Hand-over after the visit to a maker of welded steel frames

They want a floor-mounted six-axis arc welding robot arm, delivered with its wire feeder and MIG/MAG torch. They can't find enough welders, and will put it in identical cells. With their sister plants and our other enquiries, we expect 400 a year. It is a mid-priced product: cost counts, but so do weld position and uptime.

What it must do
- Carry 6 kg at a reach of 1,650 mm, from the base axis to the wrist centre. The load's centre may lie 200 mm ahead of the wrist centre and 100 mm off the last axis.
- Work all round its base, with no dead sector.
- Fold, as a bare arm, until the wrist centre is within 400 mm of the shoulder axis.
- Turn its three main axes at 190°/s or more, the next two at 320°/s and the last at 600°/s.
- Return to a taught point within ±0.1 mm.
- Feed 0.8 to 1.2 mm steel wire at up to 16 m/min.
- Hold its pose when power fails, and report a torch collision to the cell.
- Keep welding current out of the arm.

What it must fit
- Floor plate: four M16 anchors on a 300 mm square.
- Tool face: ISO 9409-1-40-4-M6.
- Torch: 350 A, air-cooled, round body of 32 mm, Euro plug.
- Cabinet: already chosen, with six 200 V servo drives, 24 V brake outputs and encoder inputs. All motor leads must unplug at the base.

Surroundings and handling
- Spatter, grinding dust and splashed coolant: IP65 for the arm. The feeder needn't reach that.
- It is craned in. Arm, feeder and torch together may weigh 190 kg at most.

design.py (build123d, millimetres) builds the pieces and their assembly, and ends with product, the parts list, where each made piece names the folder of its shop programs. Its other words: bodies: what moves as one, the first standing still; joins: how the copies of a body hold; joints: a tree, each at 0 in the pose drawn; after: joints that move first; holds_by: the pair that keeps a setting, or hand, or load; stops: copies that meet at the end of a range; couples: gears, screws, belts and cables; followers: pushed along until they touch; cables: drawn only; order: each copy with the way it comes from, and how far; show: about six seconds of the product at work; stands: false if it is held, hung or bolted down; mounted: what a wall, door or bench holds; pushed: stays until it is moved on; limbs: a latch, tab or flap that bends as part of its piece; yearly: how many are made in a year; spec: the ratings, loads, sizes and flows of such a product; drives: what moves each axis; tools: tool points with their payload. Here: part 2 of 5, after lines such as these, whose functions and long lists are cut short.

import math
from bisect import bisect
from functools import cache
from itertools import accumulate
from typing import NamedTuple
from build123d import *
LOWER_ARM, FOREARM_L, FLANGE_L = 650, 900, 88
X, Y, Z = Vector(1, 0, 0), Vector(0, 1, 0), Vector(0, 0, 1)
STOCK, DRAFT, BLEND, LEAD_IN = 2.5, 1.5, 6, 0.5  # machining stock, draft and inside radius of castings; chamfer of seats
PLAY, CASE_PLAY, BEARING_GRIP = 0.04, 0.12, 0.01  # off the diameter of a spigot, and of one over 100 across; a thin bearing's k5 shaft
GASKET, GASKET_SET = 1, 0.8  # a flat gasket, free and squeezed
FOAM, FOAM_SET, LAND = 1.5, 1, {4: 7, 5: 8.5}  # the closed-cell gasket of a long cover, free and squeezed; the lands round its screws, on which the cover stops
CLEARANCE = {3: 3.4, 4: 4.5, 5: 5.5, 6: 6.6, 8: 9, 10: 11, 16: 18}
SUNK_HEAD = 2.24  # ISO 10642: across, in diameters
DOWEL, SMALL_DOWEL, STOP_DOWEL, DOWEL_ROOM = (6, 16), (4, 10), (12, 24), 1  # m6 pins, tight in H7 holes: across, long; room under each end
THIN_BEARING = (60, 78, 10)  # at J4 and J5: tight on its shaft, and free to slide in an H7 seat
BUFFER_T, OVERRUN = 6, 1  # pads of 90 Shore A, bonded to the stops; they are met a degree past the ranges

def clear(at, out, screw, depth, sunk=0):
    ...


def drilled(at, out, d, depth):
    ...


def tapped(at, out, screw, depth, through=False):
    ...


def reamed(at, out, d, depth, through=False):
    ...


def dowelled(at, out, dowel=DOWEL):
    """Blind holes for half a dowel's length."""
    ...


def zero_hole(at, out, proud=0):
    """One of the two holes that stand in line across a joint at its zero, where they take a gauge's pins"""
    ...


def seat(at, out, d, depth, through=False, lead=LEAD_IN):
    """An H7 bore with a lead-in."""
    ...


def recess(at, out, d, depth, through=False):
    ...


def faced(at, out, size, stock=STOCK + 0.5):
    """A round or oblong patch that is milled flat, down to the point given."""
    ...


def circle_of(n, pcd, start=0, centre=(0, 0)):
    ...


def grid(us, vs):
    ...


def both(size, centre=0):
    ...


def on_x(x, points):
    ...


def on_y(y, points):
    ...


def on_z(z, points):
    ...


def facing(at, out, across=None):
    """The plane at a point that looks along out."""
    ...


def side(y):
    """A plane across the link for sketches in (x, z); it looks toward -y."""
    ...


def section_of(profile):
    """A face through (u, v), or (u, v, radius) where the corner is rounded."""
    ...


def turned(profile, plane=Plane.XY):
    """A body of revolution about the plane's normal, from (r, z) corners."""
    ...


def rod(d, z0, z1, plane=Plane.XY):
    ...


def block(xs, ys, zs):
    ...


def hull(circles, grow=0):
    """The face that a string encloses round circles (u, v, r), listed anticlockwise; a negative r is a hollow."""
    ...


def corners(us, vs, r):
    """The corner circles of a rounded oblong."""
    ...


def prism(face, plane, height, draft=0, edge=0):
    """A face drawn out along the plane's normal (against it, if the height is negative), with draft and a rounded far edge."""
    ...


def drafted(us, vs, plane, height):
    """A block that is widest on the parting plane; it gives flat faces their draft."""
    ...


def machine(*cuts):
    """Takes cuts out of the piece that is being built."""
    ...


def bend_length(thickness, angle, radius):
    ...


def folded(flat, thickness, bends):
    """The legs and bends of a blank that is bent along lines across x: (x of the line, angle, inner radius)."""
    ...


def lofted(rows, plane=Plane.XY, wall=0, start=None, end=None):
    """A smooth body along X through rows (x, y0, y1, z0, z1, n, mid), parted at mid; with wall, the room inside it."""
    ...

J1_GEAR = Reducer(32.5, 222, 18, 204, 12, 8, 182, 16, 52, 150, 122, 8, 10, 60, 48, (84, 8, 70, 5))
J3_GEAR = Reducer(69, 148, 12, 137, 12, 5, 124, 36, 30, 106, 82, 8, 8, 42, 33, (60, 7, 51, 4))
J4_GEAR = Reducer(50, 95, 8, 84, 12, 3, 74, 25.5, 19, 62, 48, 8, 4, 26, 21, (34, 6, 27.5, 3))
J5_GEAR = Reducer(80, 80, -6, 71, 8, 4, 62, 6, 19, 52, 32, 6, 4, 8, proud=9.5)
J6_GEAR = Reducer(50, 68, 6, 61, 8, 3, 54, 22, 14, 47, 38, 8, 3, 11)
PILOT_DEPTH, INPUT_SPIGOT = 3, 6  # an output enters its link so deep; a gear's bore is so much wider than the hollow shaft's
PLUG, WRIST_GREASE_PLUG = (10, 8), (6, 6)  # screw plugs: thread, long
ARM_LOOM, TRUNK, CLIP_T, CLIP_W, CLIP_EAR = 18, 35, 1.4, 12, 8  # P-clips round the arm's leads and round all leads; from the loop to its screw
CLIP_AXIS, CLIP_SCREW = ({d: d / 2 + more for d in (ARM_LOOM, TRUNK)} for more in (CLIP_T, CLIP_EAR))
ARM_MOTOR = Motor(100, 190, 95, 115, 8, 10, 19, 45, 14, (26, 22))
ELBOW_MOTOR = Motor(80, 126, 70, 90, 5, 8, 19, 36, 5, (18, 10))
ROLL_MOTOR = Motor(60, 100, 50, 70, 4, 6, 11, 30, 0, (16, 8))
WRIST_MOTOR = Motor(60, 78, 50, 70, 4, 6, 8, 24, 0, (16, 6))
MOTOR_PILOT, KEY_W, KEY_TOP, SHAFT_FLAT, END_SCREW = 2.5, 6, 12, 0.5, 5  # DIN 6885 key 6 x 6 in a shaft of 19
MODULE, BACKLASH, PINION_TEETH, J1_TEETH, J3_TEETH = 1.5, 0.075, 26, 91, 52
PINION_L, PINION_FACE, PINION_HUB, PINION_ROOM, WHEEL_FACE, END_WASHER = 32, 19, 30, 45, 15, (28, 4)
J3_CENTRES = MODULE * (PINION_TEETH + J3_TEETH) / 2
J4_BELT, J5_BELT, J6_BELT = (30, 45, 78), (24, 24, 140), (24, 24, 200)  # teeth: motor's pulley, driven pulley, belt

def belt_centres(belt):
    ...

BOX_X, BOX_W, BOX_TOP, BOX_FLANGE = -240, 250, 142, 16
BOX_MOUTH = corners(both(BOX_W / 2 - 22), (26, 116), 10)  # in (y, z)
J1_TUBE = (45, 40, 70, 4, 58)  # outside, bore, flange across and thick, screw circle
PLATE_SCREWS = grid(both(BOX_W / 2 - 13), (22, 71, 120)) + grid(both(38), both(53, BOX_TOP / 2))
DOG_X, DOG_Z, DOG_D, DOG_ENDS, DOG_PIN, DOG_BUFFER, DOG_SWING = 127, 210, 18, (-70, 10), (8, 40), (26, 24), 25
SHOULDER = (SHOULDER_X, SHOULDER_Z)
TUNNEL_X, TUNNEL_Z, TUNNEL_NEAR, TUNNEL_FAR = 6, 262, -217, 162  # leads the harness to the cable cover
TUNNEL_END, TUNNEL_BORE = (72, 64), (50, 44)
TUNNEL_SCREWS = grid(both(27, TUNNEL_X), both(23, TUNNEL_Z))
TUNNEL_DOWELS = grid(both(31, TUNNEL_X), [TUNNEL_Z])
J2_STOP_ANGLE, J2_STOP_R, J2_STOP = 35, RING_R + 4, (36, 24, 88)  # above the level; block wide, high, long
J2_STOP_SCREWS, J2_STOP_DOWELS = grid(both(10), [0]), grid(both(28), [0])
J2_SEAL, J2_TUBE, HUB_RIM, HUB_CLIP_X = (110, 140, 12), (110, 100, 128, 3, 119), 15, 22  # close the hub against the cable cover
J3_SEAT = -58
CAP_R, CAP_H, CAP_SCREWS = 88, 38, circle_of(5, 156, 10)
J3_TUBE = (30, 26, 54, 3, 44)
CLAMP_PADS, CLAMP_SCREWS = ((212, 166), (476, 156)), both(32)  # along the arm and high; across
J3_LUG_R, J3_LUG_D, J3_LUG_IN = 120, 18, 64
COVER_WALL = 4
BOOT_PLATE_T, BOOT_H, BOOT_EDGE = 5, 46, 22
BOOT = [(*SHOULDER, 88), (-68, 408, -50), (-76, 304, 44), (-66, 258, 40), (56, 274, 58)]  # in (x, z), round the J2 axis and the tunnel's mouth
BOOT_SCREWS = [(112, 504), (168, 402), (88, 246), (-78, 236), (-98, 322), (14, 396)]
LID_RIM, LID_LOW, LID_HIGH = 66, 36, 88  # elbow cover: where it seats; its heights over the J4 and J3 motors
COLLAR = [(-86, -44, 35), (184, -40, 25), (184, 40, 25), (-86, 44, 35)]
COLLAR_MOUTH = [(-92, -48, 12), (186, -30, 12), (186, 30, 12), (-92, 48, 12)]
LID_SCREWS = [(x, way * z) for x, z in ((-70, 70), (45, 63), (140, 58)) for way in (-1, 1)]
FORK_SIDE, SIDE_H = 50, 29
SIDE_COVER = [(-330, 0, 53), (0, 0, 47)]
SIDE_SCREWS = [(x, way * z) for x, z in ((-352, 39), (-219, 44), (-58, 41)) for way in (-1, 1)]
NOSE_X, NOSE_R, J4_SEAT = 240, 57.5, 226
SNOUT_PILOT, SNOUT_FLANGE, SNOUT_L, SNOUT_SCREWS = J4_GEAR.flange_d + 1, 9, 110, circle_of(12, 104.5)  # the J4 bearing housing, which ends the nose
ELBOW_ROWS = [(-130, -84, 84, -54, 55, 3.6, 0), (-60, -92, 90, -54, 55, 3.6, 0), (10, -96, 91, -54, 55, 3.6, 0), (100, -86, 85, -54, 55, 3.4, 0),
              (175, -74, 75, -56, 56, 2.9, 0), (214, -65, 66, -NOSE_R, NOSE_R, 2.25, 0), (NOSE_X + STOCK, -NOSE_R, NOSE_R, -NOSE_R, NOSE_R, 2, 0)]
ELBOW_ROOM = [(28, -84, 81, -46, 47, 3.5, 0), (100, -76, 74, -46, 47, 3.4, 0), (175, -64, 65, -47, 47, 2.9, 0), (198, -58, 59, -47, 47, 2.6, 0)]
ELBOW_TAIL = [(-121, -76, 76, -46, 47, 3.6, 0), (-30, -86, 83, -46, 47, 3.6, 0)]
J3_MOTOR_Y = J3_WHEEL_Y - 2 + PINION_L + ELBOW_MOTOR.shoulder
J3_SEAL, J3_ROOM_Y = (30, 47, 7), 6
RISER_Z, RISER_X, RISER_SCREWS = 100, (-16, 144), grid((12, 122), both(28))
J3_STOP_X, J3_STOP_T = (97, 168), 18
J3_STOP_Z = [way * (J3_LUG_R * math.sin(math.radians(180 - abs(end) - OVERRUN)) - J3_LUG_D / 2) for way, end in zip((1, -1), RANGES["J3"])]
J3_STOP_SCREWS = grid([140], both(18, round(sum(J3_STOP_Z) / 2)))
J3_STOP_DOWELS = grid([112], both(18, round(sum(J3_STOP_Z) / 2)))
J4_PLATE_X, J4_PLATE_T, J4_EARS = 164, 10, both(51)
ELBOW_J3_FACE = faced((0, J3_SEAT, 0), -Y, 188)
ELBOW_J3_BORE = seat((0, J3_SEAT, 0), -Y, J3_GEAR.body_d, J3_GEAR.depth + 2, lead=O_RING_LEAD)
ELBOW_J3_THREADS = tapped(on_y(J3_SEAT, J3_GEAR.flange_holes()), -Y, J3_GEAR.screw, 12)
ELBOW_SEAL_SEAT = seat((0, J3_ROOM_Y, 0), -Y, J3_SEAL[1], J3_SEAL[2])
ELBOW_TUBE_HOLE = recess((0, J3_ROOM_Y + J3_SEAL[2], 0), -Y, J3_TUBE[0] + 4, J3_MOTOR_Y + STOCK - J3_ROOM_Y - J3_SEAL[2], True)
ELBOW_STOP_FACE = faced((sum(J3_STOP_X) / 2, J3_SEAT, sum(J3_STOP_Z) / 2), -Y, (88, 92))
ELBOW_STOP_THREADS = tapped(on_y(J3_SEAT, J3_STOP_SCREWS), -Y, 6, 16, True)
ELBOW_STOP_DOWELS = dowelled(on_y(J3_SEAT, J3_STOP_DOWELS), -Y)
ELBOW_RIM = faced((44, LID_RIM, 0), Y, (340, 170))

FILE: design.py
ELBOW_RIM_THREADS = tapped(on_y(LID_RIM, LID_SCREWS), Y, 5, 12)
ELBOW_EAR_THREADS = tapped(on_y(LID_RIM, grid([J4_PLATE_X + J4_PLATE_T / 2], J4_EARS)), Y, 4, 12)
ELBOW_MOTOR_FACE = faced((-J3_CENTRES, J3_MOTOR_Y, 0), Y, (88, 88))
ELBOW_MOTOR_PILOT = seat((-J3_CENTRES, J3_MOTOR_Y, 0), Y, ELBOW_MOTOR.pilot_d, 4)
ELBOW_PINION_ROOM = recess((-J3_CENTRES, J3_MOTOR_Y - 4, 0), Y, 46, J3_MOTOR_Y - J3_SEAT - J3_GEAR.depth - 3)
ELBOW_MOTOR_THREADS = tapped(on_y(J3_MOTOR_Y, ELBOW_MOTOR.holes((-J3_CENTRES, 0))), Y, ELBOW_MOTOR.screw, 10)
ELBOW_NOSE = faced((NOSE_X, 0, 0), X, 2 * NOSE_R + 8)
ELBOW_J4_RECESS = seat((NOSE_X, 0, 0), X, SNOUT_PILOT, NOSE_X - J4_SEAT)
ELBOW_NOSE_THREADS = tapped(on_x(NOSE_X, SNOUT_SCREWS), X, 4, 11)
ELBOW_ZERO = zero_hole((0, J3_SEAT + 6, -85), -Z, 1)
ELBOW_J4_BORE = seat((J4_SEAT, 0, 0), X, J4_GEAR.body_d, J4_SEAT - ELBOW_ROOM[-1][0], True)
ELBOW_J4_THREADS = tapped(on_x(J4_SEAT, J4_GEAR.flange_holes()), X, J4_GEAR.screw, 9)
ELBOW_GREASE = [tapped([(0, -8, -96)], -Z, PLUG[0], 39, True), tapped([(-20, -8, 91)], Z, PLUG[0], 39, True)]  # inlet and outlet
ELBOW_PAD = faced((sum(RISER_X) / 2, 0, RISER_Z), Z, (180, 100), 5)
ELBOW_PAD_THREADS = tapped(on_z(RISER_Z, RISER_SCREWS), Z, 8, 15)


@cache
def elbow_casting():
    pad = hull(corners((RISER_X[0] + 8, RISER_X[1] - 4), (60, RISER_Z + STOCK + 1.2), 4))
    with BuildPart() as casting:
        add(lofted(ELBOW_ROWS, side(0), start=(24, "flat")))
        add(turned([(0, 0), (87, 0), (85, STOCK - J3_SEAT, 2), (0, STOCK - J3_SEAT)], side(0)))
        fillet(casting.edges(Select.NEW), BLEND)
        add(prism(hull(COLLAR, 1.5), side(-1), -LID_RIM - STOCK - 1, DRAFT))
        fillet(casting.edges(Select.NEW), BLEND)
        add(prism(hull(corners(J3_STOP_X, J3_STOP_Z, 6), 1), side(-30), STOCK - J3_SEAT - 30, 3))
        fillet(casting.edges(Select.NEW), BLEND)
        add([prism(pad, side(0), way * 42, DRAFT) for way in (1, -1)])
        add(drafted((ELBOW_ROWS[0][0] + 0.5, 300), both(150), side(0), 100), mode=Mode.INTERSECT)
    return casting.part


@cache
def elbow_cores():
    j3_r, j4_r, room_end = J3_GEAR.body_d / 2 - STOCK, J4_GEAR.body_d / 2 - STOCK, ELBOW_ROOM[-1][0]
    with BuildPart() as tail:  # under the J3 motor's deck
        add(lofted(ELBOW_TAIL, side(0), start=(16, "flat")))
        add([block(both(200), (J3_MOTOR_Y - 12, 100), both(200)), rod(156, -100, 100, side(0)), rod(60, -100, 100, facing((-J3_CENTRES, 0, 0), Y))], mode=Mode.SUBTRACT)
    with BuildPart() as room:  # motors, belt and harness
        add(lofted(ELBOW_ROOM, side(0)))
        add(rod(148, -100, 100, side(0)), mode=Mode.SUBTRACT)
        add([tail.part, *(prism(hull(corners((-102, -72), (way * 45, way * 59), 6)), side(0), -30) for way in (-1, 1))])
        add(prism(hull(COLLAR_MOUTH), side(LID_RIM + STOCK), LID_RIM - J3_MOTOR_Y))
        flange_r, step = J4_GEAR.flange_d / 2 + 1.5 - STOCK, J4_SEAT + STOCK
        add(turned([(0, room_end - 5), (j4_r, room_end - 5), (j4_r, step), (flange_r, step), (flange_r, NOSE_X + STOCK), (0, NOSE_X + STOCK)], facing((0, 0, 0), X)))
    gears = turned([(0, J3_SEAT - STOCK), (j3_r, J3_SEAT - STOCK), (j3_r, J3_ROOM_Y, 6), (0, J3_ROOM_Y)], facing((0, 0, 0), Y))
    return room.part, gears


def make_elbow_housing():
    with BuildPart() as elbow:
        add(elbow_casting())
        add(elbow_cores(), mode=Mode.SUBTRACT)
        machine(ELBOW_J3_FACE, ELBOW_J3_BORE, ELBOW_J3_THREADS, ELBOW_SEAL_SEAT, ELBOW_TUBE_HOLE, ELBOW_STOP_FACE, ELBOW_STOP_THREADS, ELBOW_STOP_DOWELS, ELBOW_ZERO)
        machine(ELBOW_RIM, ELBOW_RIM_THREADS, ELBOW_EAR_THREADS, ELBOW_MOTOR_FACE, ELBOW_MOTOR_PILOT, ELBOW_PINION_ROOM, ELBOW_MOTOR_THREADS)
        machine(ELBOW_NOSE, ELBOW_NOSE_THREADS, ELBOW_J4_RECESS, ELBOW_J4_BORE, ELBOW_J4_THREADS, ELBOW_PAD, ELBOW_PAD_THREADS, *ELBOW_GREASE)
    return elbow.part


# ---------------------------------------------------------------- Forearm
NECK_X, NECK_L, NECK_ROOT_R, NECK_R = NOSE_X + SNOUT_FLANGE + 2, 229, 55, 50  # the extension, along its z
NECK_BORE, NECK_FLANGE, NECK_SPIGOT, NECK_HOLE = 93, 16, (58, 4), 52
# The extension's skirt covers the J4 bearing housing; a wall across it is screwed and dowelled to the end of the J4 hub
NECK_WALL_Z, NECK_WALL_T, NECK_PILOT, NECK_CABLE_WAY = NOSE_X + SNOUT_L + 5 - NECK_X, 11, 4, 22
NECK_ROOT_SCREWS, NECK_ROOT_DOWEL = circle_of(8, 40)[1:], circle_of(1, 40)
NECK_SCREWS, NECK_DOWEL = circle_of(4, 74, 45), circle_of(1, 74)
NECK_WALL_SEAT = seat((0, 0, NECK_WALL_Z - NECK_PILOT), -Z, THIN_BEARING[0], NECK_PILOT)
NECK_WALL_HOLES = clear(on_z(NECK_WALL_Z + NECK_WALL_T + 1.5, NECK_ROOT_SCREWS), Z, 6, NECK_WALL_T + 1.5, 1.5)
NECK_WALL_DOWEL = reamed(on_z(NECK_WALL_Z, NECK_ROOT_DOWEL), -Z, DOWEL[0], NECK_WALL_T + 1.5, True)
NECK_THREADS = tapped(on_z(NECK_L, NECK_SCREWS), Z, 8, NECK_FLANGE + 1, True)
NECK_DOWEL_HOLE = dowelled(on_z(NECK_L, NECK_DOWEL), Z)
J4_ZERO = -15  # between two screws of the bearing housing
NECK_ZERO = zero_hole(Vector(-NECK_ROOT_R, 0, 14).rotate(Axis.Z, J4_ZERO), (-X).rotate(Axis.Z, J4_ZERO))

FORK_X, FORK_BACK, CHEEK_IN, SLOT_X, FORK_WALL = NECK_X + NECK_L - FOREARM_L, 20, 36, -106, 6
FORK_ROWS = [(FORK_X - STOCK, -NECK_R, NECK_R, -NECK_R, NECK_R, 2, 0), (-400, -55, 55, -52, 52, 2.2, 0), (-372, -68, 68, -58, 58, 2.9, 0),
             (-325, -78, 78, -60, 60, 3.5, 0), (-180, -78, 78, -57, 57, 3.5, 0), (-10, -78, 78, -53, 53, 3.5, 0), (52, -78, 78, -52, 52, 3.5, 0)]
FORK_ROOM = [(FORK_X + FORK_BACK + STOCK, -41, 41, -43, 43, 3, 0), (-350, -41, 41, -50, 50, 4, 0), (-310, -41, 41, -52, 52, 5, 0), (SLOT_X - FORK_WALL - STOCK, -41, 41, -48, 48, 5, 0)]
J5_MOTOR_X, J6_MOTOR_X = -belt_centres(J5_BELT), -belt_centres(J6_BELT)
MOTOR_SIDES = ((J5_MOTOR_X, -Y), (J6_MOTOR_X, Y))
WINDOW, MOTOR_PLATE_SCREWS, BLOCK_X, BLOCK_SCREWS = (68, 78), grid(both(42), both(22)), -72, both(11)
J5_SEAT, SUPPORT_Y = -46, 37

FORK_SIDES = [faced((-190, way.Y * FORK_SIDE, 0), way, (500, 130), 6) for way in (-Y, Y)]
FORK_SIDE_THREADS = [tapped(on_y(way.Y * FORK_SIDE, SIDE_SCREWS), way, 4, 8) for way in (-Y, Y)]
FORK_PLATE_THREADS = [tapped(on_y(way.Y * FORK_SIDE, [(x + u, v) for u, v in MOTOR_PLATE_SCREWS + grid([BLOCK_X], BLOCK_SCREWS)]), way, 4, 12, True) for x, way in MOTOR_SIDES]
FORK_J5_RECESS = recess((0, -FORK_SIDE, 0), -Y, J5_GEAR.flange_d + 1, FORK_SIDE + J5_SEAT)
FORK_J5_BORE = seat((0, J5_SEAT, 0), -Y, J5_GEAR.body_d, -J5_SEAT - CHEEK_IN, True)
FORK_J5_THREADS = tapped(on_y(J5_SEAT, J5_GEAR.flange_holes()), -Y, J5_GEAR.screw, -J5_SEAT - CHEEK_IN, True)
FORK_BEARING_SEAT = seat((0, FORK_SIDE, 0), Y, THIN_BEARING[1], FORK_SIDE - CHEEK_IN, True)
FORK_END = faced((FORK_X, 0, 0), -X, 2 * NECK_R + 8)
FORK_PILOT = seat((FORK_X, 0, 0), -X, NECK_SPIGOT[0], FORK_BACK + STOCK, True)
FORK_HEAD_SEAT = faced((FORK_X + FORK_BACK, 0, 0), X, 89, 6)
FORK_END_HOLES = clear(on_x(FORK_X, NECK_SCREWS), -X, 8, FORK_BACK)
FORK_ACCESS = tapped(on_x(SLOT_X + 3, NECK_SCREWS), X, PLUG[0], FORK_WALL + STOCK + 3, True)  # a driver reaches the end's screws here; then they take plugs
FORK_DOWEL = dowelled(on_x(FORK_X, NECK_DOWEL), -X)
FORK_ZERO = zero_hole((0, CHEEK_IN + 5, 50), Z, 1.5)
FORK_SLOT = corners((SLOT_X, 90), both(CHEEK_IN), 12)


@cache
def neck_casting():
    top = NECK_L + NECK_SPIGOT[1] + STOCK
    return turned([(0, -STOCK), (NECK_ROOT_R, -STOCK), (NECK_ROOT_R - 2, 70), (NECK_R, NECK_L + STOCK), (NECK_SPIGOT[0] / 2 + STOCK + 0.3, NECK_L + STOCK),
                   (NECK_SPIGOT[0] / 2 + STOCK, top), (0, top)])


@cache
def neck_core():
    r, hole, way, floor, top = NECK_BORE / 2, NECK_HOLE / 2 - STOCK, NECK_CABLE_WAY / 2, NECK_L - NECK_FLANGE, NECK_L + NECK_SPIGOT[1] + STOCK
    under, over = NECK_WALL_Z - NECK_PILOT - STOCK, NECK_WALL_HOLES.at[0][2]
    return turned([(0, -STOCK), (r - 2, -STOCK), (r - 2, under, 3), (way, under), (way, over), (r - 1.5, over, 6), (r - 3, floor, 2), (hole, floor), (hole, top), (0, top)])


def make_forearm_extension():
    spigot, top = (NECK_SPIGOT[0] - PLAY) / 2, NECK_L + NECK_SPIGOT[1]
    with BuildPart() as neck:
        add(neck_casting())
        add(neck_core(), mode=Mode.SUBTRACT)
        machine(faced((0, 0, 0), -Z, 120), seat((0, 0, 0), -Z, NECK_BORE, NECK_WALL_Z - NECK_PILOT), NECK_WALL_SEAT)
        add(turned([(spigot, NECK_L), (60, NECK_L), (60, top + 5), (0, top + 5), (0, top), (spigot - LEAD_IN, top), (spigot, top - LEAD_IN)]), mode=Mode.SUBTRACT)
        machine(recess((0, 0, top), Z, NECK_HOLE, NECK_SPIGOT[1] + NECK_FLANGE + 1))
        machine(NECK_WALL_HOLES, NECK_WALL_DOWEL, NECK_THREADS, NECK_DOWEL_HOLE, NECK_ZERO)
    return neck.part


@cache
def fork_casting():
    """Parted level through the wrist centre; the flanks carry stock and draft."""
    with BuildPart() as casting:
        add(lofted(FORK_ROWS, end=(52, "y")))
        add(drafted((-450, 100), both(FORK_SIDE + STOCK + 1.5), Plane.XY, 70), mode=Mode.INTERSECT)
        add([prism(hull(FORK_SLOT, -STOCK - 0.5), Plane.XY, way * 70, -1.2) for way in (1, -1)], mode=Mode.SUBTRACT)
    return casting.part


@cache
def fork_core():
    with BuildPart() as room:
        add(lofted(FORK_ROOM))
        add(rod(NECK_HOLE, FORK_X - STOCK, FORK_X + FORK_BACK + 5, facing((0, 0, 0), X)))
        for x, way in MOTOR_SIDES:
            add(prism(hull(corners(both(WINDOW[0] / 2, x), both(WINDOW[1] / 2), 6)), side(way.Y * 25), -way.Y * 35))
    return room.part


def make_fork():
    with BuildPart() as fork:
        add(fork_casting())
        add(fork_core(), mode=Mode.SUBTRACT)
        add(prism(hull(FORK_SLOT), Plane.XY.offset(-70), 140), mode=Mode.SUBTRACT)
        machine(*FORK_SIDES, *FORK_SIDE_THREADS, *FORK_PLATE_THREADS)
        machine(FORK_J5_RECESS, FORK_J5_BORE, FORK_J5_THREADS, FORK_BEARING_SEAT, FORK_ZERO)
        machine(FORK_END, FORK_PILOT, FORK_HEAD_SEAT, FORK_END_HOLES, FORK_DOWEL, FORK_ACCESS)
    return fork.part


# ---------------------------------------------------------------- Wrist body
WRIST_R, WRIST_SIDE, WRIST_NOSE_R, TOOL_FLANGE_T = 43, CHEEK_IN - 1, 34.5, 10
J5_FACE, WRIST_WALL, WRIST_BORE = J5_SEAT + J5_GEAR.out_z, 6, 42
J6_SEAT = FLANGE_L - TOOL_FLANGE_T - J6_GEAR.out_z
SLEEVE_SCREWS = circle_of(6, 50, 30)

WRIST_SIDES = [faced((15, way.Y * WRIST_SIDE, 0), way, (130, 96), 5) for way in (-Y, Y)]
WRIST_PILOT = seat((0, -WRIST_SIDE, 0), -Y, J5_GEAR.out_d, WRIST_SIDE + J5_FACE)
WRIST_J5_HOLES = clear(on_y(J5_FACE + WRIST_WALL, J5_GEAR.out_holes()), Y, J5_GEAR.out_screw, WRIST_WALL)
WRIST_ROOM = seat((0, WRIST_SIDE, 0), Y, WRIST_BORE, WRIST_SIDE - J5_FACE - WRIST_WALL)
WRIST_SLEEVE_THREADS = tapped(on_y(WRIST_SIDE, SLEEVE_SCREWS), Y, 3, 8)
WRIST_NOSE = faced((J6_SEAT, 0, 0), X, 2 * WRIST_NOSE_R + 6, 5)
WRIST_J6_BORE = seat((J6_SEAT, 0, 0), X, J6_GEAR.body_d, J6_GEAR.depth + 1)
WRIST_GEAR_HOLE = recess((J6_SEAT - J6_GEAR.depth - 1, 0, 0), X, 36, J6_SEAT - J6_GEAR.depth - 7)
WRIST_J6_THREADS = tapped(on_x(J6_SEAT, J6_GEAR.flange_holes()), X, J6_GEAR.screw, 8)
WRIST_DOWEL = reamed(on_y(J5_FACE, J5_GEAR.dowel()), -Y, SMALL_DOWEL[0], WRIST_WALL, True)
WRIST_GREASE = [tapped([way * WRIST_R], way, WRIST_GREASE_PLUG[0], WRIST_R - WRIST_BORE / 2 + 1, True) for way in (Z, -Z)]  # inlet and outlet of the mitre gears' room
WRIST_ZEROS = [zero_hole((0, WRIST_SIDE - 6, WRIST_R), Z), zero_hole((J6_SEAT - 6, 0, -WRIST_NOSE_R), -Z)]


@cache
def wrist_casting():
    """Parted through both its axes."""
    wide, end = WRIST_SIDE + STOCK + 0.5, J6_SEAT + STOCK + 0.5
    with BuildPart() as casting:
        add(turned([(0, -wide - 1), (WRIST_R, -wide - 1, 6), (WRIST_R, wide + 1, 6), (0, wide + 1)], facing((0, 0, 0), Y)))
        add(rod(2 * WRIST_NOSE_R, 0, end + 1, facing((0, 0, 0), X)))
        fillet(casting.edges(Select.NEW), BLEND)
        add(drafted((-60, end), both(wide), Plane.XY, 50), mode=Mode.INTERSECT)
    return casting.part


def wrist_core():
    """All that it leaves is machined."""
    along, floor = facing((0, 0, 0), X), J6_SEAT - J6_GEAR.depth + STOCK
    return rod(WRIST_BORE - 2 * STOCK, J5_FACE + WRIST_WALL + STOCK, WRIST_SIDE + 5, facing((0, 0, 0), Y)).fuse(
        rod(WRIST_GEAR_HOLE.d - 2 * STOCK, 0, floor + 1, along), rod(J6_GEAR.body_d - 2 * STOCK, floor, J6_SEAT + 5, along))


def make_wrist_body():
    with BuildPart() as wrist:
        add(wrist_casting())
        machine(*WRIST_SIDES, WRIST_PILOT, WRIST_ROOM, WRIST_J5_HOLES, WRIST_SLEEVE_THREADS)
        machine(WRIST_NOSE, WRIST_J6_BORE, WRIST_GEAR_HOLE, WRIST_J6_THREADS, WRIST_DOWEL, *WRIST_GREASE, *WRIST_ZEROS)
    return wrist.part


# ---------------------------------------------------------------- Gears and turned pieces
def involute_gear(teeth):
    """A spur gear's face, with a tooth on +x and flanks of 20 degrees."""
    pitch, pressure = MODULE * teeth / 2, math.radians(20)
    base, root, tip = pitch * math.cos(pressure), pitch - 1.25 * MODULE, pitch + MODULE
    involute = lambda angle: math.tan(angle) - angle
    thick = math.pi / 2 * MODULE - BACKLASH
    half = lambda r: thick / (2 * pitch) + involute(pressure) - involute(math.acos(min(base / r, 1)))
    at = lambda r, angle: Vector(r * math.cos(angle), r * math.sin(angle))
    edges, radii = [], (root, (root + tip) / 2, tip)
    for k in range(teeth):
        turn, ahead = 2 * math.pi * k / teeth, 2 * math.pi * (k + 1) / teeth
        edges += [Edge.make_three_point_arc(*(at(r, turn - half(r)) for r in radii)), Edge.make_three_point_arc(*(at(tip, turn + way * half(tip)) for way in (-1, 0, 1))),
                  Edge.make_three_point_arc(*(at(r, turn + half(r)) for r in radii[::-1])), Edge.make_line(at(root, turn + half(root)), at(root, ahead - half(root)))]
    return Face(Wire(edges))


def tube_profile(outside, bore):
    """The closed section of a turned piece, from its outside and its bore, both as (r, z) with z rising."""
    return outside + bore[::-1]


def chamfered_bore(d, z0, z1):
    return [(d / 2 + LEAD_IN, z0), (d / 2, z0 + LEAD_IN), (d / 2, z1 - LEAD_IN), (d / 2 + LEAD_IN, z1)]


PINION_TIP, KEYWAY_TOP = MODULE * (PINION_TEETH + 2) / 2, KEY_TOP + 0.3
PINION_OUTSIDE = [(PINION_TIP, 0), (PINION_TIP, PINION_FACE), (PINION_HUB / 2, PINION_FACE), (PINION_HUB / 2, PINION_L - LEAD_IN), (PINION_HUB / 2 - LEAD_IN, PINION_L)]
PINION_BORE = chamfered_bore(ARM_MOTOR.shaft_d, 0, PINION_L)
WHEEL_SUNK = 5
WHEEL_HOLES = {gear: clear(on_z(WHEEL_FACE, gear.input_holes()), Z, gear.head[3], WHEEL_FACE, WHEEL_SUNK) for gear in (J1_GEAR, J3_GEAR)}
WASHER_OUTSIDE = [(END_WASHER[0] / 2, 0), (END_WASHER[0] / 2, END_WASHER[1] - LEAD_IN), (END_WASHER[0] / 2 - LEAD_IN, END_WASHER[1])]
WASHER_BORE = [(CLEARANCE[END_SCREW] / 2, 0), (CLEARANCE[END_SCREW] / 2, END_WASHER[1] - (SUNK_HEAD * END_SCREW - CLEARANCE[END_SCREW]) / 2), (SUNK_HEAD * END_SCREW / 2, END_WASHER[1])]


def make_pinion():
    with BuildPart() as pinion:
        extrude(involute_gear(PINION_TEETH), PINION_L, dir=Z)
        add(turned(tube_profile(PINION_OUTSIDE, PINION_BORE)), mode=Mode.INTERSECT)
        add(block((0, KEYWAY_TOP), both(KEY_W / 2), (0, PINION_L)), mode=Mode.SUBTRACT)
    return pinion.part


def centre_gear(gear, teeth):
    with BuildPart() as wheel:
        extrude(involute_gear(teeth), WHEEL_FACE, dir=Z)
        add(turned([(0, 0), *chamfered_bore(gear.bore + INPUT_SPIGOT, 0, WHEEL_FACE), (0, WHEEL_FACE)]), mode=Mode.SUBTRACT)
        machine(WHEEL_HOLES[gear])
    return wheel.part


def make_j1_centre_gear():
    return centre_gear(J1_GEAR, J1_TEETH)


def make_j3_centre_gear():
    return centre_gear(J3_GEAR, J3_TEETH)


def make_end_washer():
    with BuildPart() as washer:
        add(turned(tube_profile(WASHER_OUTSIDE, WASHER_BORE)))
    return washer.part


J4_TUBE = (20, 17, 34, 3, 0)  # its flange is shut in between the J4 output and the hub
TUBE_LENGTHS, TUBE_SCREWS = {J1_TUBE: 127, J2_TUBE: 24, J3_TUBE: 125, J4_TUBE: 74}, {J1_TUBE: 4, J2_TUBE: 3, J3_TUBE: 4}
TUBE_HOLES = {tube: clear(on_z(-tube[3], circle_of(3, tube[4])), -Z, screw, tube[3]) for tube, screw in TUBE_SCREWS.items()}


def cable_tube_profile(tube):
    (d, bore, flange_d, flange_t, _), length = tube, TUBE_LENGTHS[tube]
    r = (d - (CASE_PLAY if d > 100 else PLAY)) / 2
    return [(flange_d / 2, -flange_t), (flange_d / 2, 0), (r, 0), (r, length - 2), (r - 0.7, length)], chamfered_bore(bore, -flange_t, length)


def cable_tube(tube):
    """Leads the harness through a joint; at J1 to J3 a lip seal runs on it."""
    with BuildPart() as part:
        add(turned(tube_profile(*cable_tube_profile(tube))))
        if tube in TUBE_HOLES:
            machine(TUBE_HOLES[tube])
    return part.part


def make_j1_cable_tube():
    return cable_tube(J1_TUBE)


def make_j2_cable_tube():
    return cable_tube(J2_TUBE)


def make_j3_cable_tube():
    return cable_tube(J3_TUBE)


def make_j4_cable_tube():
    return cable_tube(J4_TUBE)


# The forearm hangs on the J4 unit's crossed roller bearing and on a ball bearing 105 mm ahead of it. Of the 340 N m of a hard stop,
# the ball bearing takes at most 3.3 kN (it bears 11.4 at rest), and the unit's bearing 2.8 kN, which equals 100 of its 187 N m.
J4_FACE, J4_BEARING_X = J4_SEAT + J4_GEAR.out_z, NOSE_X + SNOUT_L - THIN_BEARING[2] - 1
J4_HUB_R, J4_HUB_STEP, J4_HUB_END, J4_HUB_FLOOR = 33, J4_BEARING_X - J4_FACE, NECK_X + NECK_WALL_Z - J4_FACE, 43
THIN_SEAT, J4_HUB_SPIGOT = (THIN_BEARING[0] + BEARING_GRIP) / 2, (THIN_BEARING[0] - PLAY) / 2
J4_SPACER = (THIN_BEARING[0] + 0.1, 65, 1.9)  # shuts the inner ring in between the hub's shoulder and the extension
J4_HUB_OUTSIDE = [(J4_HUB_R, -PILOT_DEPTH), (J4_HUB_R, J4_HUB_STEP), (THIN_SEAT, J4_HUB_STEP), (THIN_SEAT, J4_HUB_STEP + THIN_BEARING[2]),
                  (J4_HUB_SPIGOT, J4_HUB_STEP + THIN_BEARING[2] + 1), (J4_HUB_SPIGOT, J4_HUB_END - LEAD_IN), (J4_HUB_SPIGOT - LEAD_IN, J4_HUB_END)]
J4_HUB_BORE = [*chamfered_bore(J4_GEAR.out_d, -PILOT_DEPTH, 0)[:2], (J4_GEAR.out_d / 2, 0), (J4_TUBE[2] / 2 + 0.1, 0), (J4_TUBE[2] / 2 + 0.1, J4_TUBE[3]),
               (NECK_CABLE_WAY / 2, J4_TUBE[3]), *chamfered_bore(NECK_CABLE_WAY, 0, J4_HUB_END)[2:]]
J4_HUB_HOLES = clear(on_z(J4_HUB_END, J4_GEAR.out_holes()), Z, J4_GEAR.out_screw, J4_HUB_END, J4_HUB_END - J4_HUB_FLOOR)
J4_HUB_THREADS = tapped(on_z(J4_HUB_END, NECK_ROOT_SCREWS), Z, 6, 16)
J4_HUB_DOWELS = [dowelled(on_z(0, J4_GEAR.dowel()), -Z, SMALL_DOWEL), dowelled(on_z(J4_HUB_END, NECK_ROOT_DOWEL), Z)]

SNOUT_R, SNOUT_BORE, SNOUT_SPIGOT = NECK_BORE / 2 - 1.5, 72, (SNOUT_PILOT - PLAY / 2) / 2
SNOUT_OUTSIDE = [(SNOUT_SPIGOT - LEAD_IN, -PILOT_DEPTH), (SNOUT_SPIGOT, LEAD_IN - PILOT_DEPTH), (SNOUT_SPIGOT, 0), (NOSE_R, 0), (NOSE_R, SNOUT_FLANGE), (SNOUT_R + 1, SNOUT_FLANGE),
                 (SNOUT_R, SNOUT_FLANGE + 1), (SNOUT_R, SNOUT_L - 1), (SNOUT_R - 1, SNOUT_L)]
SNOUT_SEAT_Z = J4_BEARING_X - NOSE_X - 1

SNOUT_INSIDE = [(SNOUT_PILOT / 2 - 2.5, -PILOT_DEPTH), (SNOUT_PILOT / 2 - 2.5, -1), (J4_GEAR.body_d / 2 + 1, -1), (J4_GEAR.body_d / 2 + 1, 1), (SNOUT_BORE / 2, 1), (SNOUT_BORE / 2, SNOUT_SEAT_Z),
                (THIN_BEARING[1] / 2, SNOUT_SEAT_Z), *chamfered_bore(THIN_BEARING[1], 0, SNOUT_L)[2:]]
SNOUT_HOLES = clear(on_z(SNOUT_FLANGE, SNOUT_SCREWS), Z, 4, SNOUT_FLANGE, 3)
SNOUT_ZERO = zero_hole(Vector(-NOSE_R, 0, SNOUT_FLANGE / 2).rotate(Axis.Z, J4_ZERO), (-X).rotate(Axis.Z, J4_ZERO))


def make_j4_hub():
    with BuildPart() as hub:
        add(turned(tube_profile(J4_HUB_OUTSIDE, J4_HUB_BORE)))
        machine(J4_HUB_HOLES, J4_HUB_THREADS, *J4_HUB_DOWELS)
    return hub.part


def make_j4_bearing_housing():
    with BuildPart() as housing:
        add(turned(tube_profile(SNOUT_OUTSIDE, SNOUT_INSIDE)))
        machine(SNOUT_HOLES, SNOUT_ZERO)
    return housing.part


DOG_OUTSIDE = [(DOG_D / 2 - 1, DOG_ENDS[0]), (DOG_D / 2, DOG_ENDS[0] + 1), (DOG_D / 2, DOG_ENDS[1] - 1), (DOG_D / 2 - 1, DOG_ENDS[1])]
DOG_HOLE = drilled([(DOG_D / 2, 0, 0)], X, DOG_PIN[0] + 0.2, DOG_D)


def make_j1_stop_dog():
    with BuildPart() as dog:
        add(turned(tube_profile(DOG_OUTSIDE, [(0, z) for z in DOG_ENDS])))
        machine(DOG_HOLE)
    return dog.part


SHAFT_BEARING, SHAFT_SEAL = (8, 22, 7), (10, 19, 7)  # 608-2RS, tight on the shaft and sliding in H7 seats; the lip seal between them keeps the grease from the belt
SLEEVE_Z, SLEEVE_WAIST = (-8, 14), SHAFT_SEAL[1]
SLEEVE_COLLAR = (65, SUPPORT_Y + THIN_BEARING[2] - WRIST_SIDE)  # across, from; it shuts the inner ring in, against a spacer on the wrist body
SLEEVE_R, SLEEVE_SEAT = THIN_SEAT, SHAFT_BEARING[1]
SLEEVE_OUTSIDE = [(WRIST_BORE / 2 - LEAD_IN, SLEEVE_Z[0]), ((WRIST_BORE - PLAY) / 2, SLEEVE_Z[0] + LEAD_IN), ((WRIST_BORE - PLAY) / 2, 0), (SLEEVE_R - LEAD_IN, 0),
                  (SLEEVE_R, LEAD_IN), (SLEEVE_R, SLEEVE_COLLAR[1]), (SLEEVE_COLLAR[0] / 2, SLEEVE_COLLAR[1]), (SLEEVE_COLLAR[0] / 2, SLEEVE_Z[1])]
SLEEVE_STEPS = (SLEEVE_Z[0] + SHAFT_BEARING[2], SLEEVE_Z[1] - SHAFT_BEARING[2])
SLEEVE_BORE = [*chamfered_bore(SLEEVE_SEAT, *SLEEVE_Z)[:2], (SLEEVE_SEAT / 2, SLEEVE_STEPS[0]), (SLEEVE_WAIST / 2, SLEEVE_STEPS[0]),
               (SLEEVE_WAIST / 2, SLEEVE_STEPS[1]), (SLEEVE_SEAT / 2, SLEEVE_STEPS[1]), *chamfered_bore(SLEEVE_SEAT, *SLEEVE_Z)[2:]]
SLEEVE_HOLES = clear(on_z(SLEEVE_Z[1], SLEEVE_SCREWS), Z, 3, SLEEVE_Z[1], 4)

MITRE_TEETH, MITRE_FACE, MITRE_HUB, MITRE_BACK, MITRE_SET, MITRE_SHIM = 20, 0.7, 20, 26.5, 22.5, 0.5  # the toe is that part of the heel; lengths from the apex
MOTOR_PLATE_T, PULLEY_Y = 4, FORK_SIDE + MOTOR_PILOT + 1
CROSS_SHAFT_Z, CROSS_COLLAR, K5 = (12, FORK_SIDE + WRIST_MOTOR.shaft_l), SHAFT_SEAL[0], 0.004  # the bearing seats are k5
CROSS_FLATS = [(CROSS_SHAFT_Z[0], MITRE_BACK - 0.5), (PULLEY_Y, CROSS_SHAFT_Z[1])]
CROSS_R, CROSS_SEAT, CROSS_FLAT = (SHAFT_BEARING[0] - PLAY / 2) / 2, (SHAFT_BEARING[0] + K5) / 2, SHAFT_BEARING[0] / 2 - SHAFT_FLAT
CROSS_STEPS, CROSS_SEAT_ENDS = ([WRIST_SIDE + z for z in zs] for zs in (SLEEVE_STEPS, SLEEVE_Z))
CROSS_GEAR_END, CROSS_PULLEY_END = ([(CROSS_R - LEAD_IN, end), (CROSS_R, end + way * LEAD_IN), (CROSS_R, start), (CROSS_SEAT, start + way * LEAD_IN), (CROSS_SEAT, step), (CROSS_COLLAR / 2, step)]
                                    for end, start, step, way in zip(CROSS_SHAFT_Z, CROSS_SEAT_ENDS, CROSS_STEPS, (1, -1)))


def make_bearing_sleeve():
    with BuildPart() as sleeve:
        add(turned(tube_profile(SLEEVE_OUTSIDE, SLEEVE_BORE)))
        machine(SLEEVE_HOLES)
    return sleeve.part


def make_cross_shaft():
    with BuildPart() as shaft:
        add(turned(tube_profile(CROSS_GEAR_END + CROSS_PULLEY_END[::-1], [(0, z) for z in CROSS_SHAFT_Z])))
        add([block((CROSS_FLAT, 10), both(5), flat) for flat in CROSS_FLATS], mode=Mode.SUBTRACT)
    return shaft.part


# ISO 9409-1-40-4-M6: 50 h8 outside, 25 H7 recess, four M6 and a 6 H7 dowel hole on a circle of 40
ISO_D, ISO_RECESS, ISO_PCD = 50, (25, 6), 40
ISO_SCREWS, ISO_DOWEL = circle_of(4, ISO_PCD, 45), circle_of(1, ISO_PCD)
FLANGE_OUTSIDE = [(ISO_D / 2, -PILOT_DEPTH), (ISO_D / 2, TOOL_FLANGE_T - LEAD_IN), (ISO_D / 2 - LEAD_IN, TOOL_FLANGE_T)]
FLANGE_BORE = [(J6_GEAR.out_d / 2, -PILOT_DEPTH), (J6_GEAR.out_d / 2, 0), (8, 0), (8, TOOL_FLANGE_T - ISO_RECESS[1]), (ISO_RECESS[0] / 2, TOOL_FLANGE_T - ISO_RECESS[1]),
               *chamfered_bore(ISO_RECESS[0], 0, TOOL_FLANGE_T)[2:]]
FLANGE_HOLES = clear(on_z(TOOL_FLANGE_T, J6_GEAR.out_holes()), Z, J6_GEAR.out_screw, TOOL_FLANGE_T, 5)
FLANGE_THREADS = tapped(on_z(TOOL_FLANGE_T, ISO_SCREWS), Z, 6, TOOL_FLANGE_T, True)
FLANGE_DOWEL = reamed(on_z(TOOL_FLANGE_T, ISO_DOWEL), Z, DOWEL[0], DOWEL[1] / 2)  # blind, so that the pin can't reach the reducer
J6_CLOCK = 90  # from the tool's dowel to that of the J6 output
FLANGE_DRIVE_DOWEL = reamed(on_z(TOOL_FLANGE_T, circle_of(1, J6_GEAR.out_pcd, J6_CLOCK)), Z, SMALL_DOWEL[0], TOOL_FLANGE_T, True)
FLANGE_ZERO = zero_hole((-ISO_D / 2, 0, TOOL_FLANGE_T / 2 - 1), -X)

SENSOR_PCD, SENSOR_CLOCK = 60, 20
ADAPTER_D, ADAPTER_T, SENSOR_SCREWS, SENSOR_DOWEL, SENSOR_PILOT = 72, 16, circle_of(4, SENSOR_PCD), circle_of(1, SENSOR_PCD, SENSOR_CLOCK), 18
ADAPTER_OUTSIDE = [(ISO_RECESS[0] / 2 - LEAD_IN, -4), ((ISO_RECESS[0] - PLAY) / 2, LEAD_IN - 4), ((ISO_RECESS[0] - PLAY) / 2, 0), (ADAPTER_D / 2 - 1, 0), (ADAPTER_D / 2, 1), (ADAPTER_D / 2, ADAPTER_T)]
ADAPTER_BORE = chamfered_bore(SENSOR_PILOT, -4, ADAPTER_T)
ADAPTER_WASHER = (6.4, 12, 1.6)
ADAPTER_HOLES = clear(on_z(ADAPTER_T, ISO_SCREWS), Z, 6, ADAPTER_T)._replace(head=(ADAPTER_WASHER[1] + 1, 11))  # the heads stay 3 clear of the sensor
ADAPTER_DOWEL = dowelled(on_z(0, ISO_DOWEL), -Z)
ADAPTER_SENSOR_DOWEL = dowelled(on_z(ADAPTER_T, SENSOR_DOWEL), Z, SMALL_DOWEL)
ADAPTER_THREADS = tapped(on_z(ADAPTER_T, SENSOR_SCREWS), Z, 5, ADAPTER_T, True)


def make_tool_flange():
    with BuildPart() as flange:
        add(turned(tube_profile(FLANGE_OUTSIDE, FLANGE_BORE)))
        machine(FLANGE_HOLES, FLANGE_THREADS, FLANGE_DOWEL, FLANGE_DRIVE_DOWEL, FLANGE_ZERO)
    return flange.part


def make_torch_adapter():
    """Keeps the welding current out of the wrist."""
    with BuildPart() as adapter:
        add(turned(tube_profile(ADAPTER_OUTSIDE, ADAPTER_BORE)))
        machine(ADAPTER_HOLES, ADAPTER_DOWEL, ADAPTER_SENSOR_DOWEL, ADAPTER_THREADS)
    return adapter.part


# ---------------------------------------------------------------- Milled pieces
def oblong(us, vs, r):
    return hull(corners(us, vs, r))


def plate(outline, thickness, *cuts):
    """An outline drawn up from z = 0, with its holes."""
    with BuildPart() as part:
        extrude(outline, thickness, dir=Z)
        if cuts:
            machine(*cuts)
    return part.part


J2_STOP_END, STOP_EDGE, BUFFER_L = -48, 1, 30
J2_STOP_OUTLINE = oblong((J2_STOP_END, J2_STOP_END + J2_STOP[2]), both(J2_STOP[0] / 2), STOP_EDGE)
J2_STOP_HOLES = clear(on_z(J2_STOP[1], J2_STOP_SCREWS), Z, 10, J2_STOP[1], 11)
J2_STOP_PINS = reamed(on_z(J2_STOP[1], J2_STOP_DOWELS), Z, STOP_DOWEL[0], J2_STOP[1], True)
J3_STOP_FLANKS = (J3_STOP_Z[0] - BUFFER_T, J3_STOP_Z[1] + BUFFER_T)
J3_STOP_OUTLINE = oblong(J3_STOP_X, J3_STOP_FLANKS, STOP_EDGE)
J3_STOP_HOLES = clear(on_z(J3_STOP_T, J3_STOP_SCREWS), Z, 6, J3_STOP_T, 7)
J3_STOP_PINS = reamed(on_z(J3_STOP_T, J3_STOP_DOWELS), Z, DOWEL[0], J3_STOP_T, True)

RISER_H, RISER_OUTLINE = 30, oblong(RISER_X, both(50), 8)
RISER_WINDOW = oblong((RISER_SCREWS[0][0] + 14, RISER_SCREWS[-1][0] - 14), both(38), 12)
RISER_HOLES = clear(on_z(RISER_H, RISER_SCREWS), Z, 8, RISER_H)

J4_CENTRES, SHIM = belt_centres(J4_BELT), 0.8  # a pack of shims under each ear sets the belt's tension in steps of 0.05
J4_EAR_Y = (LID_RIM + SHIM, LID_RIM + SHIM + 12)
J4_PLATE_HALF = [(28, 33, 3), (J4_EAR_Y[0], 33, 7), (J4_EAR_Y[0], 56), (J4_EAR_Y[1], 56), (J4_EAR_Y[1], 33, 7), (93, 33, 3)]
J4_PLATE_OUTLINE = section_of(J4_PLATE_HALF + [(y, -z, *r) for y, z, *r in J4_PLATE_HALF[::-1]])
J4_PLATE_PILOT = seat((J4_CENTRES, 0, 0), -Z, ROLL_MOTOR.pilot_d, J4_PLATE_T, True)
J4_PLATE_THREADS = tapped(on_z(0, ROLL_MOTOR.holes((J4_CENTRES, 0))), -Z, ROLL_MOTOR.screw, J4_PLATE_T, True)
J4_PLATE_EARS = clear([(J4_EAR_Y[1], z, J4_PLATE_T / 2) for z in J4_EARS], X, 4, J4_EAR_Y[1] - J4_EAR_Y[0])

BLOCK_H, BLOCK_OUTLINE, TENSION_Z = 16, oblong(both(6), both(17), 2), 12
BLOCK_HOLES = clear(on_z(BLOCK_H, grid([0], BLOCK_SCREWS)), Z, 4, BLOCK_H)
BLOCK_CROSS_HOLE = clear([(-6, 0, TENSION_Z)], -X, 4, 12)

BUNDLE_D, BUNDLE_GRIP, CLAMP = 34, 2, (88, 22, 24)  # clamps and ties are so much tighter than the soft bundle; half a clamp: long, high, wide
CLAMP_OUTLINE = section_of([(-CLAMP[0] / 2, 0), (CLAMP[0] / 2, 0), (CLAMP[0] / 2, CLAMP[1], 4), (-CLAMP[0] / 2, CLAMP[1], 4)]) - Circle((BUNDLE_D - BUNDLE_GRIP) / 2)
CLAMP_HOLES = clear([(x, CLAMP[1], CLAMP[2] / 2) for x in CLAMP_SCREWS], Y, 6, CLAMP[1])

TORCH_D, TORCH_LEAN, TORCH_OFFSET, COLLAR_H, COLLAR_SLIT = 32, 16, 31, 18, 5
COLLAR_SCREWS, COLLAR_DOWELS, COLLAR_HALF, COLLAR_PINCH = grid([-17], both(18)), grid([-19.5], both(10)), 25, 24
TORCH_COLLAR_OUTLINE = oblong((-24, 32), both(COLLAR_HALF), 5)
TORCH_COLLAR_BORE = seat((0, 0, COLLAR_H), Z, TORCH_D, COLLAR_H, True)
TORCH_COLLAR_THREADS = tapped(on_z(COLLAR_H, COLLAR_SCREWS), Z, 5, COLLAR_H, True)
TORCH_COLLAR_DOWELS = dowelled(on_z(COLLAR_H, COLLAR_DOWELS), Z, SMALL_DOWEL)
TORCH_COLLAR_PINCH = [clear([(COLLAR_PINCH, -COLLAR_HALF, COLLAR_H / 2)], -Y, 6, COLLAR_HALF - COLLAR_SLIT / 2),
                      tapped([(COLLAR_PINCH, COLLAR_HALF, COLLAR_H / 2)], Y, 6, COLLAR_HALF - COLLAR_SLIT / 2, True)]


def make_j2_stop():
    return plate(J2_STOP_OUTLINE, J2_STOP[1], J2_STOP_HOLES, J2_STOP_PINS)


def make_j3_stop():
    return plate(J3_STOP_OUTLINE, J3_STOP_T, J3_STOP_HOLES, J3_STOP_PINS)


def make_feeder_riser():
    return plate(RISER_OUTLINE - RISER_WINDOW, RISER_H, RISER_HOLES)


def make_j4_motor_plate():
    return plate(J4_PLATE_OUTLINE, J4_PLATE_T, J4_PLATE_PILOT, J4_PLATE_THREADS, J4_PLATE_EARS)


def make_tension_block():
    return plate(BLOCK_OUTLINE, BLOCK_H, BLOCK_HOLES, BLOCK_CROSS_HOLE)


def make_bundle_clamp():
    return plate(CLAMP_OUTLINE, CLAMP[2], CLAMP_HOLES)


def make_torch_collar():
    with BuildPart() as collar:
        extrude(TORCH_COLLAR_OUTLINE, COLLAR_H, dir=Z)
        add(block((0, 40), both(COLLAR_SLIT / 2), (0, COLLAR_H)), mode=Mode.SUBTRACT)
        machine(TORCH_COLLAR_BORE, TORCH_COLLAR_THREADS, TORCH_COLLAR_DOWELS, *TORCH_COLLAR_PINCH)
    return collar.part


# ---------------------------------------------------------------- Sheet pieces
class Sheet(NamedTuple):
    """A blank with its cut-outs, the bends across it, and the holes that are drilled afterwards."""
    flat: Face
    thickness: float
    bends: list = []
    drilled: list = []


def blank(outline, *windows, holes=()):
    """An outline less its windows and its round holes, given as (diameter, places)."""
    with BuildSketch() as flat:
        add(outline)
        for window in windows:
            add(window, mode=Mode.SUBTRACT)
        for d, places in holes:
            with Locations(*places):
                Circle(d / 2, mode=Mode.SUBTRACT)
    return flat.sketch.face()


def sheet_piece(sheet, *milled):
    with BuildPart() as piece:
        add(folded(sheet.flat, sheet.thickness, sheet.bends) if sheet.bends else prism(sheet.flat, Plane.XY, sheet.thickness))
        if sheet.drilled:
            machine(*sheet.drilled, *milled)
    return piece.part


def unfolded(line, thickness, radius, height, angle=90):
    """Where a height on the flange of a bend lies in the flat."""
    return line + bend_length(thickness, angle, radius) / 2 + height - thickness - radius


def bend_line(face_at, thickness, radius):
    """Where a square bend lies in the flat, if its flange's outer face stands at face_at."""
    return face_at - thickness - radius + bend_length(thickness, 90, radius) / 2


# Connector plate and battery cover
PLATE_MID, PLATE_T, PLATE_OUTLINE = BOX_TOP / 2, 6, oblong(both(BOX_W / 2 - 6), both(60), 6)
PANEL_SCREWS = [(y, z - PLATE_MID) for y, z in PLATE_SCREWS]
SOCKETS, SOCKET_W = {"power": (-77, 103), "signal": (1, 83)}, 34  # bulkhead housings of size 16B and 10B: place, pitch of the screws; 21 is left between their levers
SOCKET_SCREWS = {name: grid(both(16), both(pitch / 2)) for name, (_, pitch) in SOCKETS.items()}
SOCKET_L = {name: pitch - 24 for name, (_, pitch) in SOCKETS.items()}
BATTERY_X, BATTERY_SCREWS, BOARD, BOARD_POSTS, POST_L, PACK_SCREWS = 74, grid(both(20), both(44)), (44, 70, 1.6), grid(both(18), both(31)), 20, grid([0], both(31))
BOARD_R, PACK_PLUG = 2, (6, 28)
BATTERY_OUTLINE, BATTERY_WINDOW = oblong(both(29), both(51), 5), oblong(both(24), both(37), 3)


def connector_plate():
    windows = [oblong(both(SOCKET_W / 2 + 0.5, x), both(SOCKET_L[name] / 2 + 0.5), 2) for name, (x, _) in SOCKETS.items()] + [Pos(BATTERY_X, 0) * BATTERY_WINDOW]
    threads = [(x + u, v) for name, (x, _) in SOCKETS.items() for u, v in SOCKET_SCREWS[name]] + [(BATTERY_X + u, v) for u, v in BATTERY_SCREWS]
    return Sheet(blank(PLATE_OUTLINE, *windows), PLATE_T, drilled=[clear(on_z(PLATE_T, PANEL_SCREWS), Z, 5, PLATE_T), tapped(on_z(PLATE_T, threads), Z, 4, PLATE_T, True)])


def connector_gasket():
    return Sheet(blank(PLATE_OUTLINE, hull([(u, v - PLATE_MID, r) for u, v, r in BOX_MOUTH]), holes=[(CLEARANCE[5], PANEL_SCREWS)]), GASKET)


def battery_cover():
    threads = tapped(on_z(PLATE_T, BOARD_POSTS + PACK_SCREWS), Z, 3, PLATE_T, True)
    return Sheet(BATTERY_OUTLINE, PLATE_T, drilled=[clear(on_z(PLATE_T, BATTERY_SCREWS), Z, 4, PLATE_T), threads])


def battery_gasket():
    return Sheet(blank(BATTERY_OUTLINE, BATTERY_WINDOW, holes=[(CLEARANCE[4], BATTERY_SCREWS)]), GASKET)


GLAND_WINDOW, GLAND_SCREWS, GLAND_L, GLAND_PLATE_T = oblong(both(16), both(14), 2), grid(both(21.5), [0]), 17, 4  # the motors' plugs pass the window
BOOT_CLIP, BOOT_CLIP_LEAN = (40, 335), 30  # holds the harness between the twists of J1 and J2
BOOT_CLIP_AT = Pos(*BOOT_CLIP, BOOT_PLATE_T) * Rot(0, 0, -BOOT_CLIP_LEAN)


def gland_plate():
    outline = oblong(both(TUNNEL_END[0] / 2, TUNNEL_X), both(TUNNEL_END[1] / 2, TUNNEL_Z), 9)
    threads = tapped(on_z(GLAND_PLATE_T, [(TUNNEL_X + u, TUNNEL_Z + v) for u, v in GLAND_SCREWS]), Z, 4, GLAND_PLATE_T, True)
    return Sheet(blank(outline, Pos(TUNNEL_X, TUNNEL_Z) * GLAND_WINDOW, holes=[(CLEARANCE[6], TUNNEL_SCREWS)]), GLAND_PLATE_T, drilled=[threads])


# Two dowels and a bored seat hold the J2 cable tube on the axis of its lip seal
BOOT_PLATE_SEAT = seat((*SHOULDER, BOOT_PLATE_T), Z, J2_TUBE[0], BOOT_PLATE_T, True)
BOOT_PLATE_DOWELS = reamed(on_z(BOOT_PLATE_T, TUNNEL_DOWELS), Z, SMALL_DOWEL[0], BOOT_PLATE_T, True)


def cable_cover_plate():
    mouth = oblong(both(TUNNEL_BORE[0] / 2 - 2, TUNNEL_X), both(TUNNEL_BORE[1] / 2 - 1, TUNNEL_Z), 20)
    flat = blank(hull(BOOT), mouth, holes=[(CLEARANCE[6], TUNNEL_SCREWS), (J2_TUBE[0] - 2, [SHOULDER])])
    threads = [tapped(on_z(BOOT_PLATE_T, BOOT_SCREWS) + [(BOOT_CLIP_AT * Pos(CLIP_SCREW[ARM_LOOM], 0)).position], Z, 5, BOOT_PLATE_T, True),
               tapped(on_z(BOOT_PLATE_T, circle_of(3, J2_TUBE[4], 0, SHOULDER)), Z, TUBE_SCREWS[J2_TUBE], BOOT_PLATE_T, True)]
    return Sheet(flat, BOOT_PLATE_T, drilled=threads)


def cover_gasket(outline, inside, screws, screw, foam=False):
    """A rim, with an ear that reaches in to each screw; one of foam lies round the cover's lands."""
    ear, hole, thickness = (screw + 2.5, LAND[screw] + 0.4, FOAM) if foam else (screw + 2, CLEARANCE[screw], GASKET)
    with BuildSketch() as opening:
        add(inside)
        for x, y in screws:
            edge = outline.outer_wire().closest_points(Vertex(x, y, 0))[0]
            add(hull([(x, y, ear), (edge.X, edge.Y, ear)]), mode=Mode.SUBTRACT)
    return Sheet(blank(outline, opening.sketch, holes=[(hole, screws)]), thickness)


def side_cover_gasket():
    return cover_gasket(hull(SIDE_COVER), hull(SIDE_COVER, -COVER_WALL), SIDE_SCREWS, 4, foam=True)


def elbow_cover_gasket():
    return cover_gasket(hull(COLLAR), hull(COLLAR, -COVER_WALL), LID_SCREWS, 5)


def cable_cover_gasket():
    return cover_gasket(hull(BOOT), hull(BOOT, -COVER_WALL), BOOT_SCREWS, 5, foam=True)


def elbow_cap_gasket():
    return cover_gasket(*(Face(Wire.make_circle(r)) for r in (CAP_R, CAP_R - COVER_WALL - 1)), CAP_SCREWS, 5)


LUG_X, LUG_H, LUG_W, MOTOR_PLATE, SLOT_TRAVEL = 60, 20, 16, (50, 32), 2


def wrist_motor_plate():
    """Drawn with its lug on +x; a screw through the tension block draws it back."""
    line, (u, v) = bend_line(LUG_X, MOTOR_PLATE_T, MOTOR_PLATE_T), MOTOR_PLATE
    end = unfolded(line, MOTOR_PLATE_T, MOTOR_PLATE_T, LUG_H)
    outline = section_of([(-u, -v, 4), (u, -v, 4), (u, -LUG_W / 2, 1.5), (end, -LUG_W / 2, 2), (end, LUG_W / 2, 2), (u, LUG_W / 2, 1.5), (u, v, 4), (-u, v, 4)])
    slots = [hull([(x + way * SLOT_TRAVEL, y, CLEARANCE[4] / 2) for way in (-1, 1)]) for x, y in MOTOR_PLATE_SCREWS]
    threads = [tapped(on_z(MOTOR_PLATE_T, WRIST_MOTOR.holes()), Z, 4, MOTOR_PLATE_T, True), tapped([(LUG_X, 0, TENSION_Z)], X, 4, MOTOR_PLATE_T, True)]
    return Sheet(blank(outline, *slots, holes=[(WRIST_MOTOR.pilot_d + 0.4, [(0, 0)])]), MOTOR_PLATE_T, [(line, 90, MOTOR_PLATE_T)], threads)


SENSOR_L, STRAP_T, STRAP_BEND, STRAP_SCREWS, STRAP_DOWELS = 120, 6, (26, 10), circle_of(4, 30, 45), circle_of(2, 34, 90)
STRAP_TORCH = STRAP_BEND[0] + bend_length(STRAP_T, TORCH_LEAN, STRAP_BEND[1]) + TORCH_OFFSET


def torch_strap():
    line = STRAP_BEND[0] + bend_length(STRAP_T, TORCH_LEAN, STRAP_BEND[1]) / 2
    flat = blank(oblong((-24, STRAP_TORCH + 26), both(COLLAR_HALF + 3), 8), holes=[(TORCH_D + 2, [(STRAP_TORCH, 0)])])
    on_leg, up = lambda points: [(STRAP_LEG * Pos(u, v, STRAP_T)).position for u, v in points], STRAP_LEG.z_axis.direction
    holes = [clear(on_z(STRAP_T, STRAP_SCREWS), Z, 5, STRAP_T), clear(on_leg(COLLAR_SCREWS), up, 5, STRAP_T),
             reamed(on_z(STRAP_T, STRAP_DOWELS), Z, SMALL_DOWEL[0], STRAP_T, True), reamed(on_leg(COLLAR_DOWELS), up, SMALL_DOWEL[0], STRAP_T, True)]
    return Sheet(flat, STRAP_T, [(line, TORCH_LEAN, STRAP_BEND[1])], holes)


STRAP_LEG = Pos(STRAP_BEND[0], 0, STRAP_T + STRAP_BEND[1]) * Rot(0, -TORCH_LEAN, 0) * Pos(TORCH_OFFSET, 0, -STRAP_T - STRAP_BEND[1])  # on the torch's axis

# Wire feeder: x and y as on the elbow, z from the top of its plate
FEEDER_PLATE_T, FEEDER_PLATE_Y = 8, (3 - J3_LUG_IN, 44)  # the lower arm's lug passes its near edge
FEEDER_Z = RISER_Z + RISER_H + FEEDER_PLATE_T
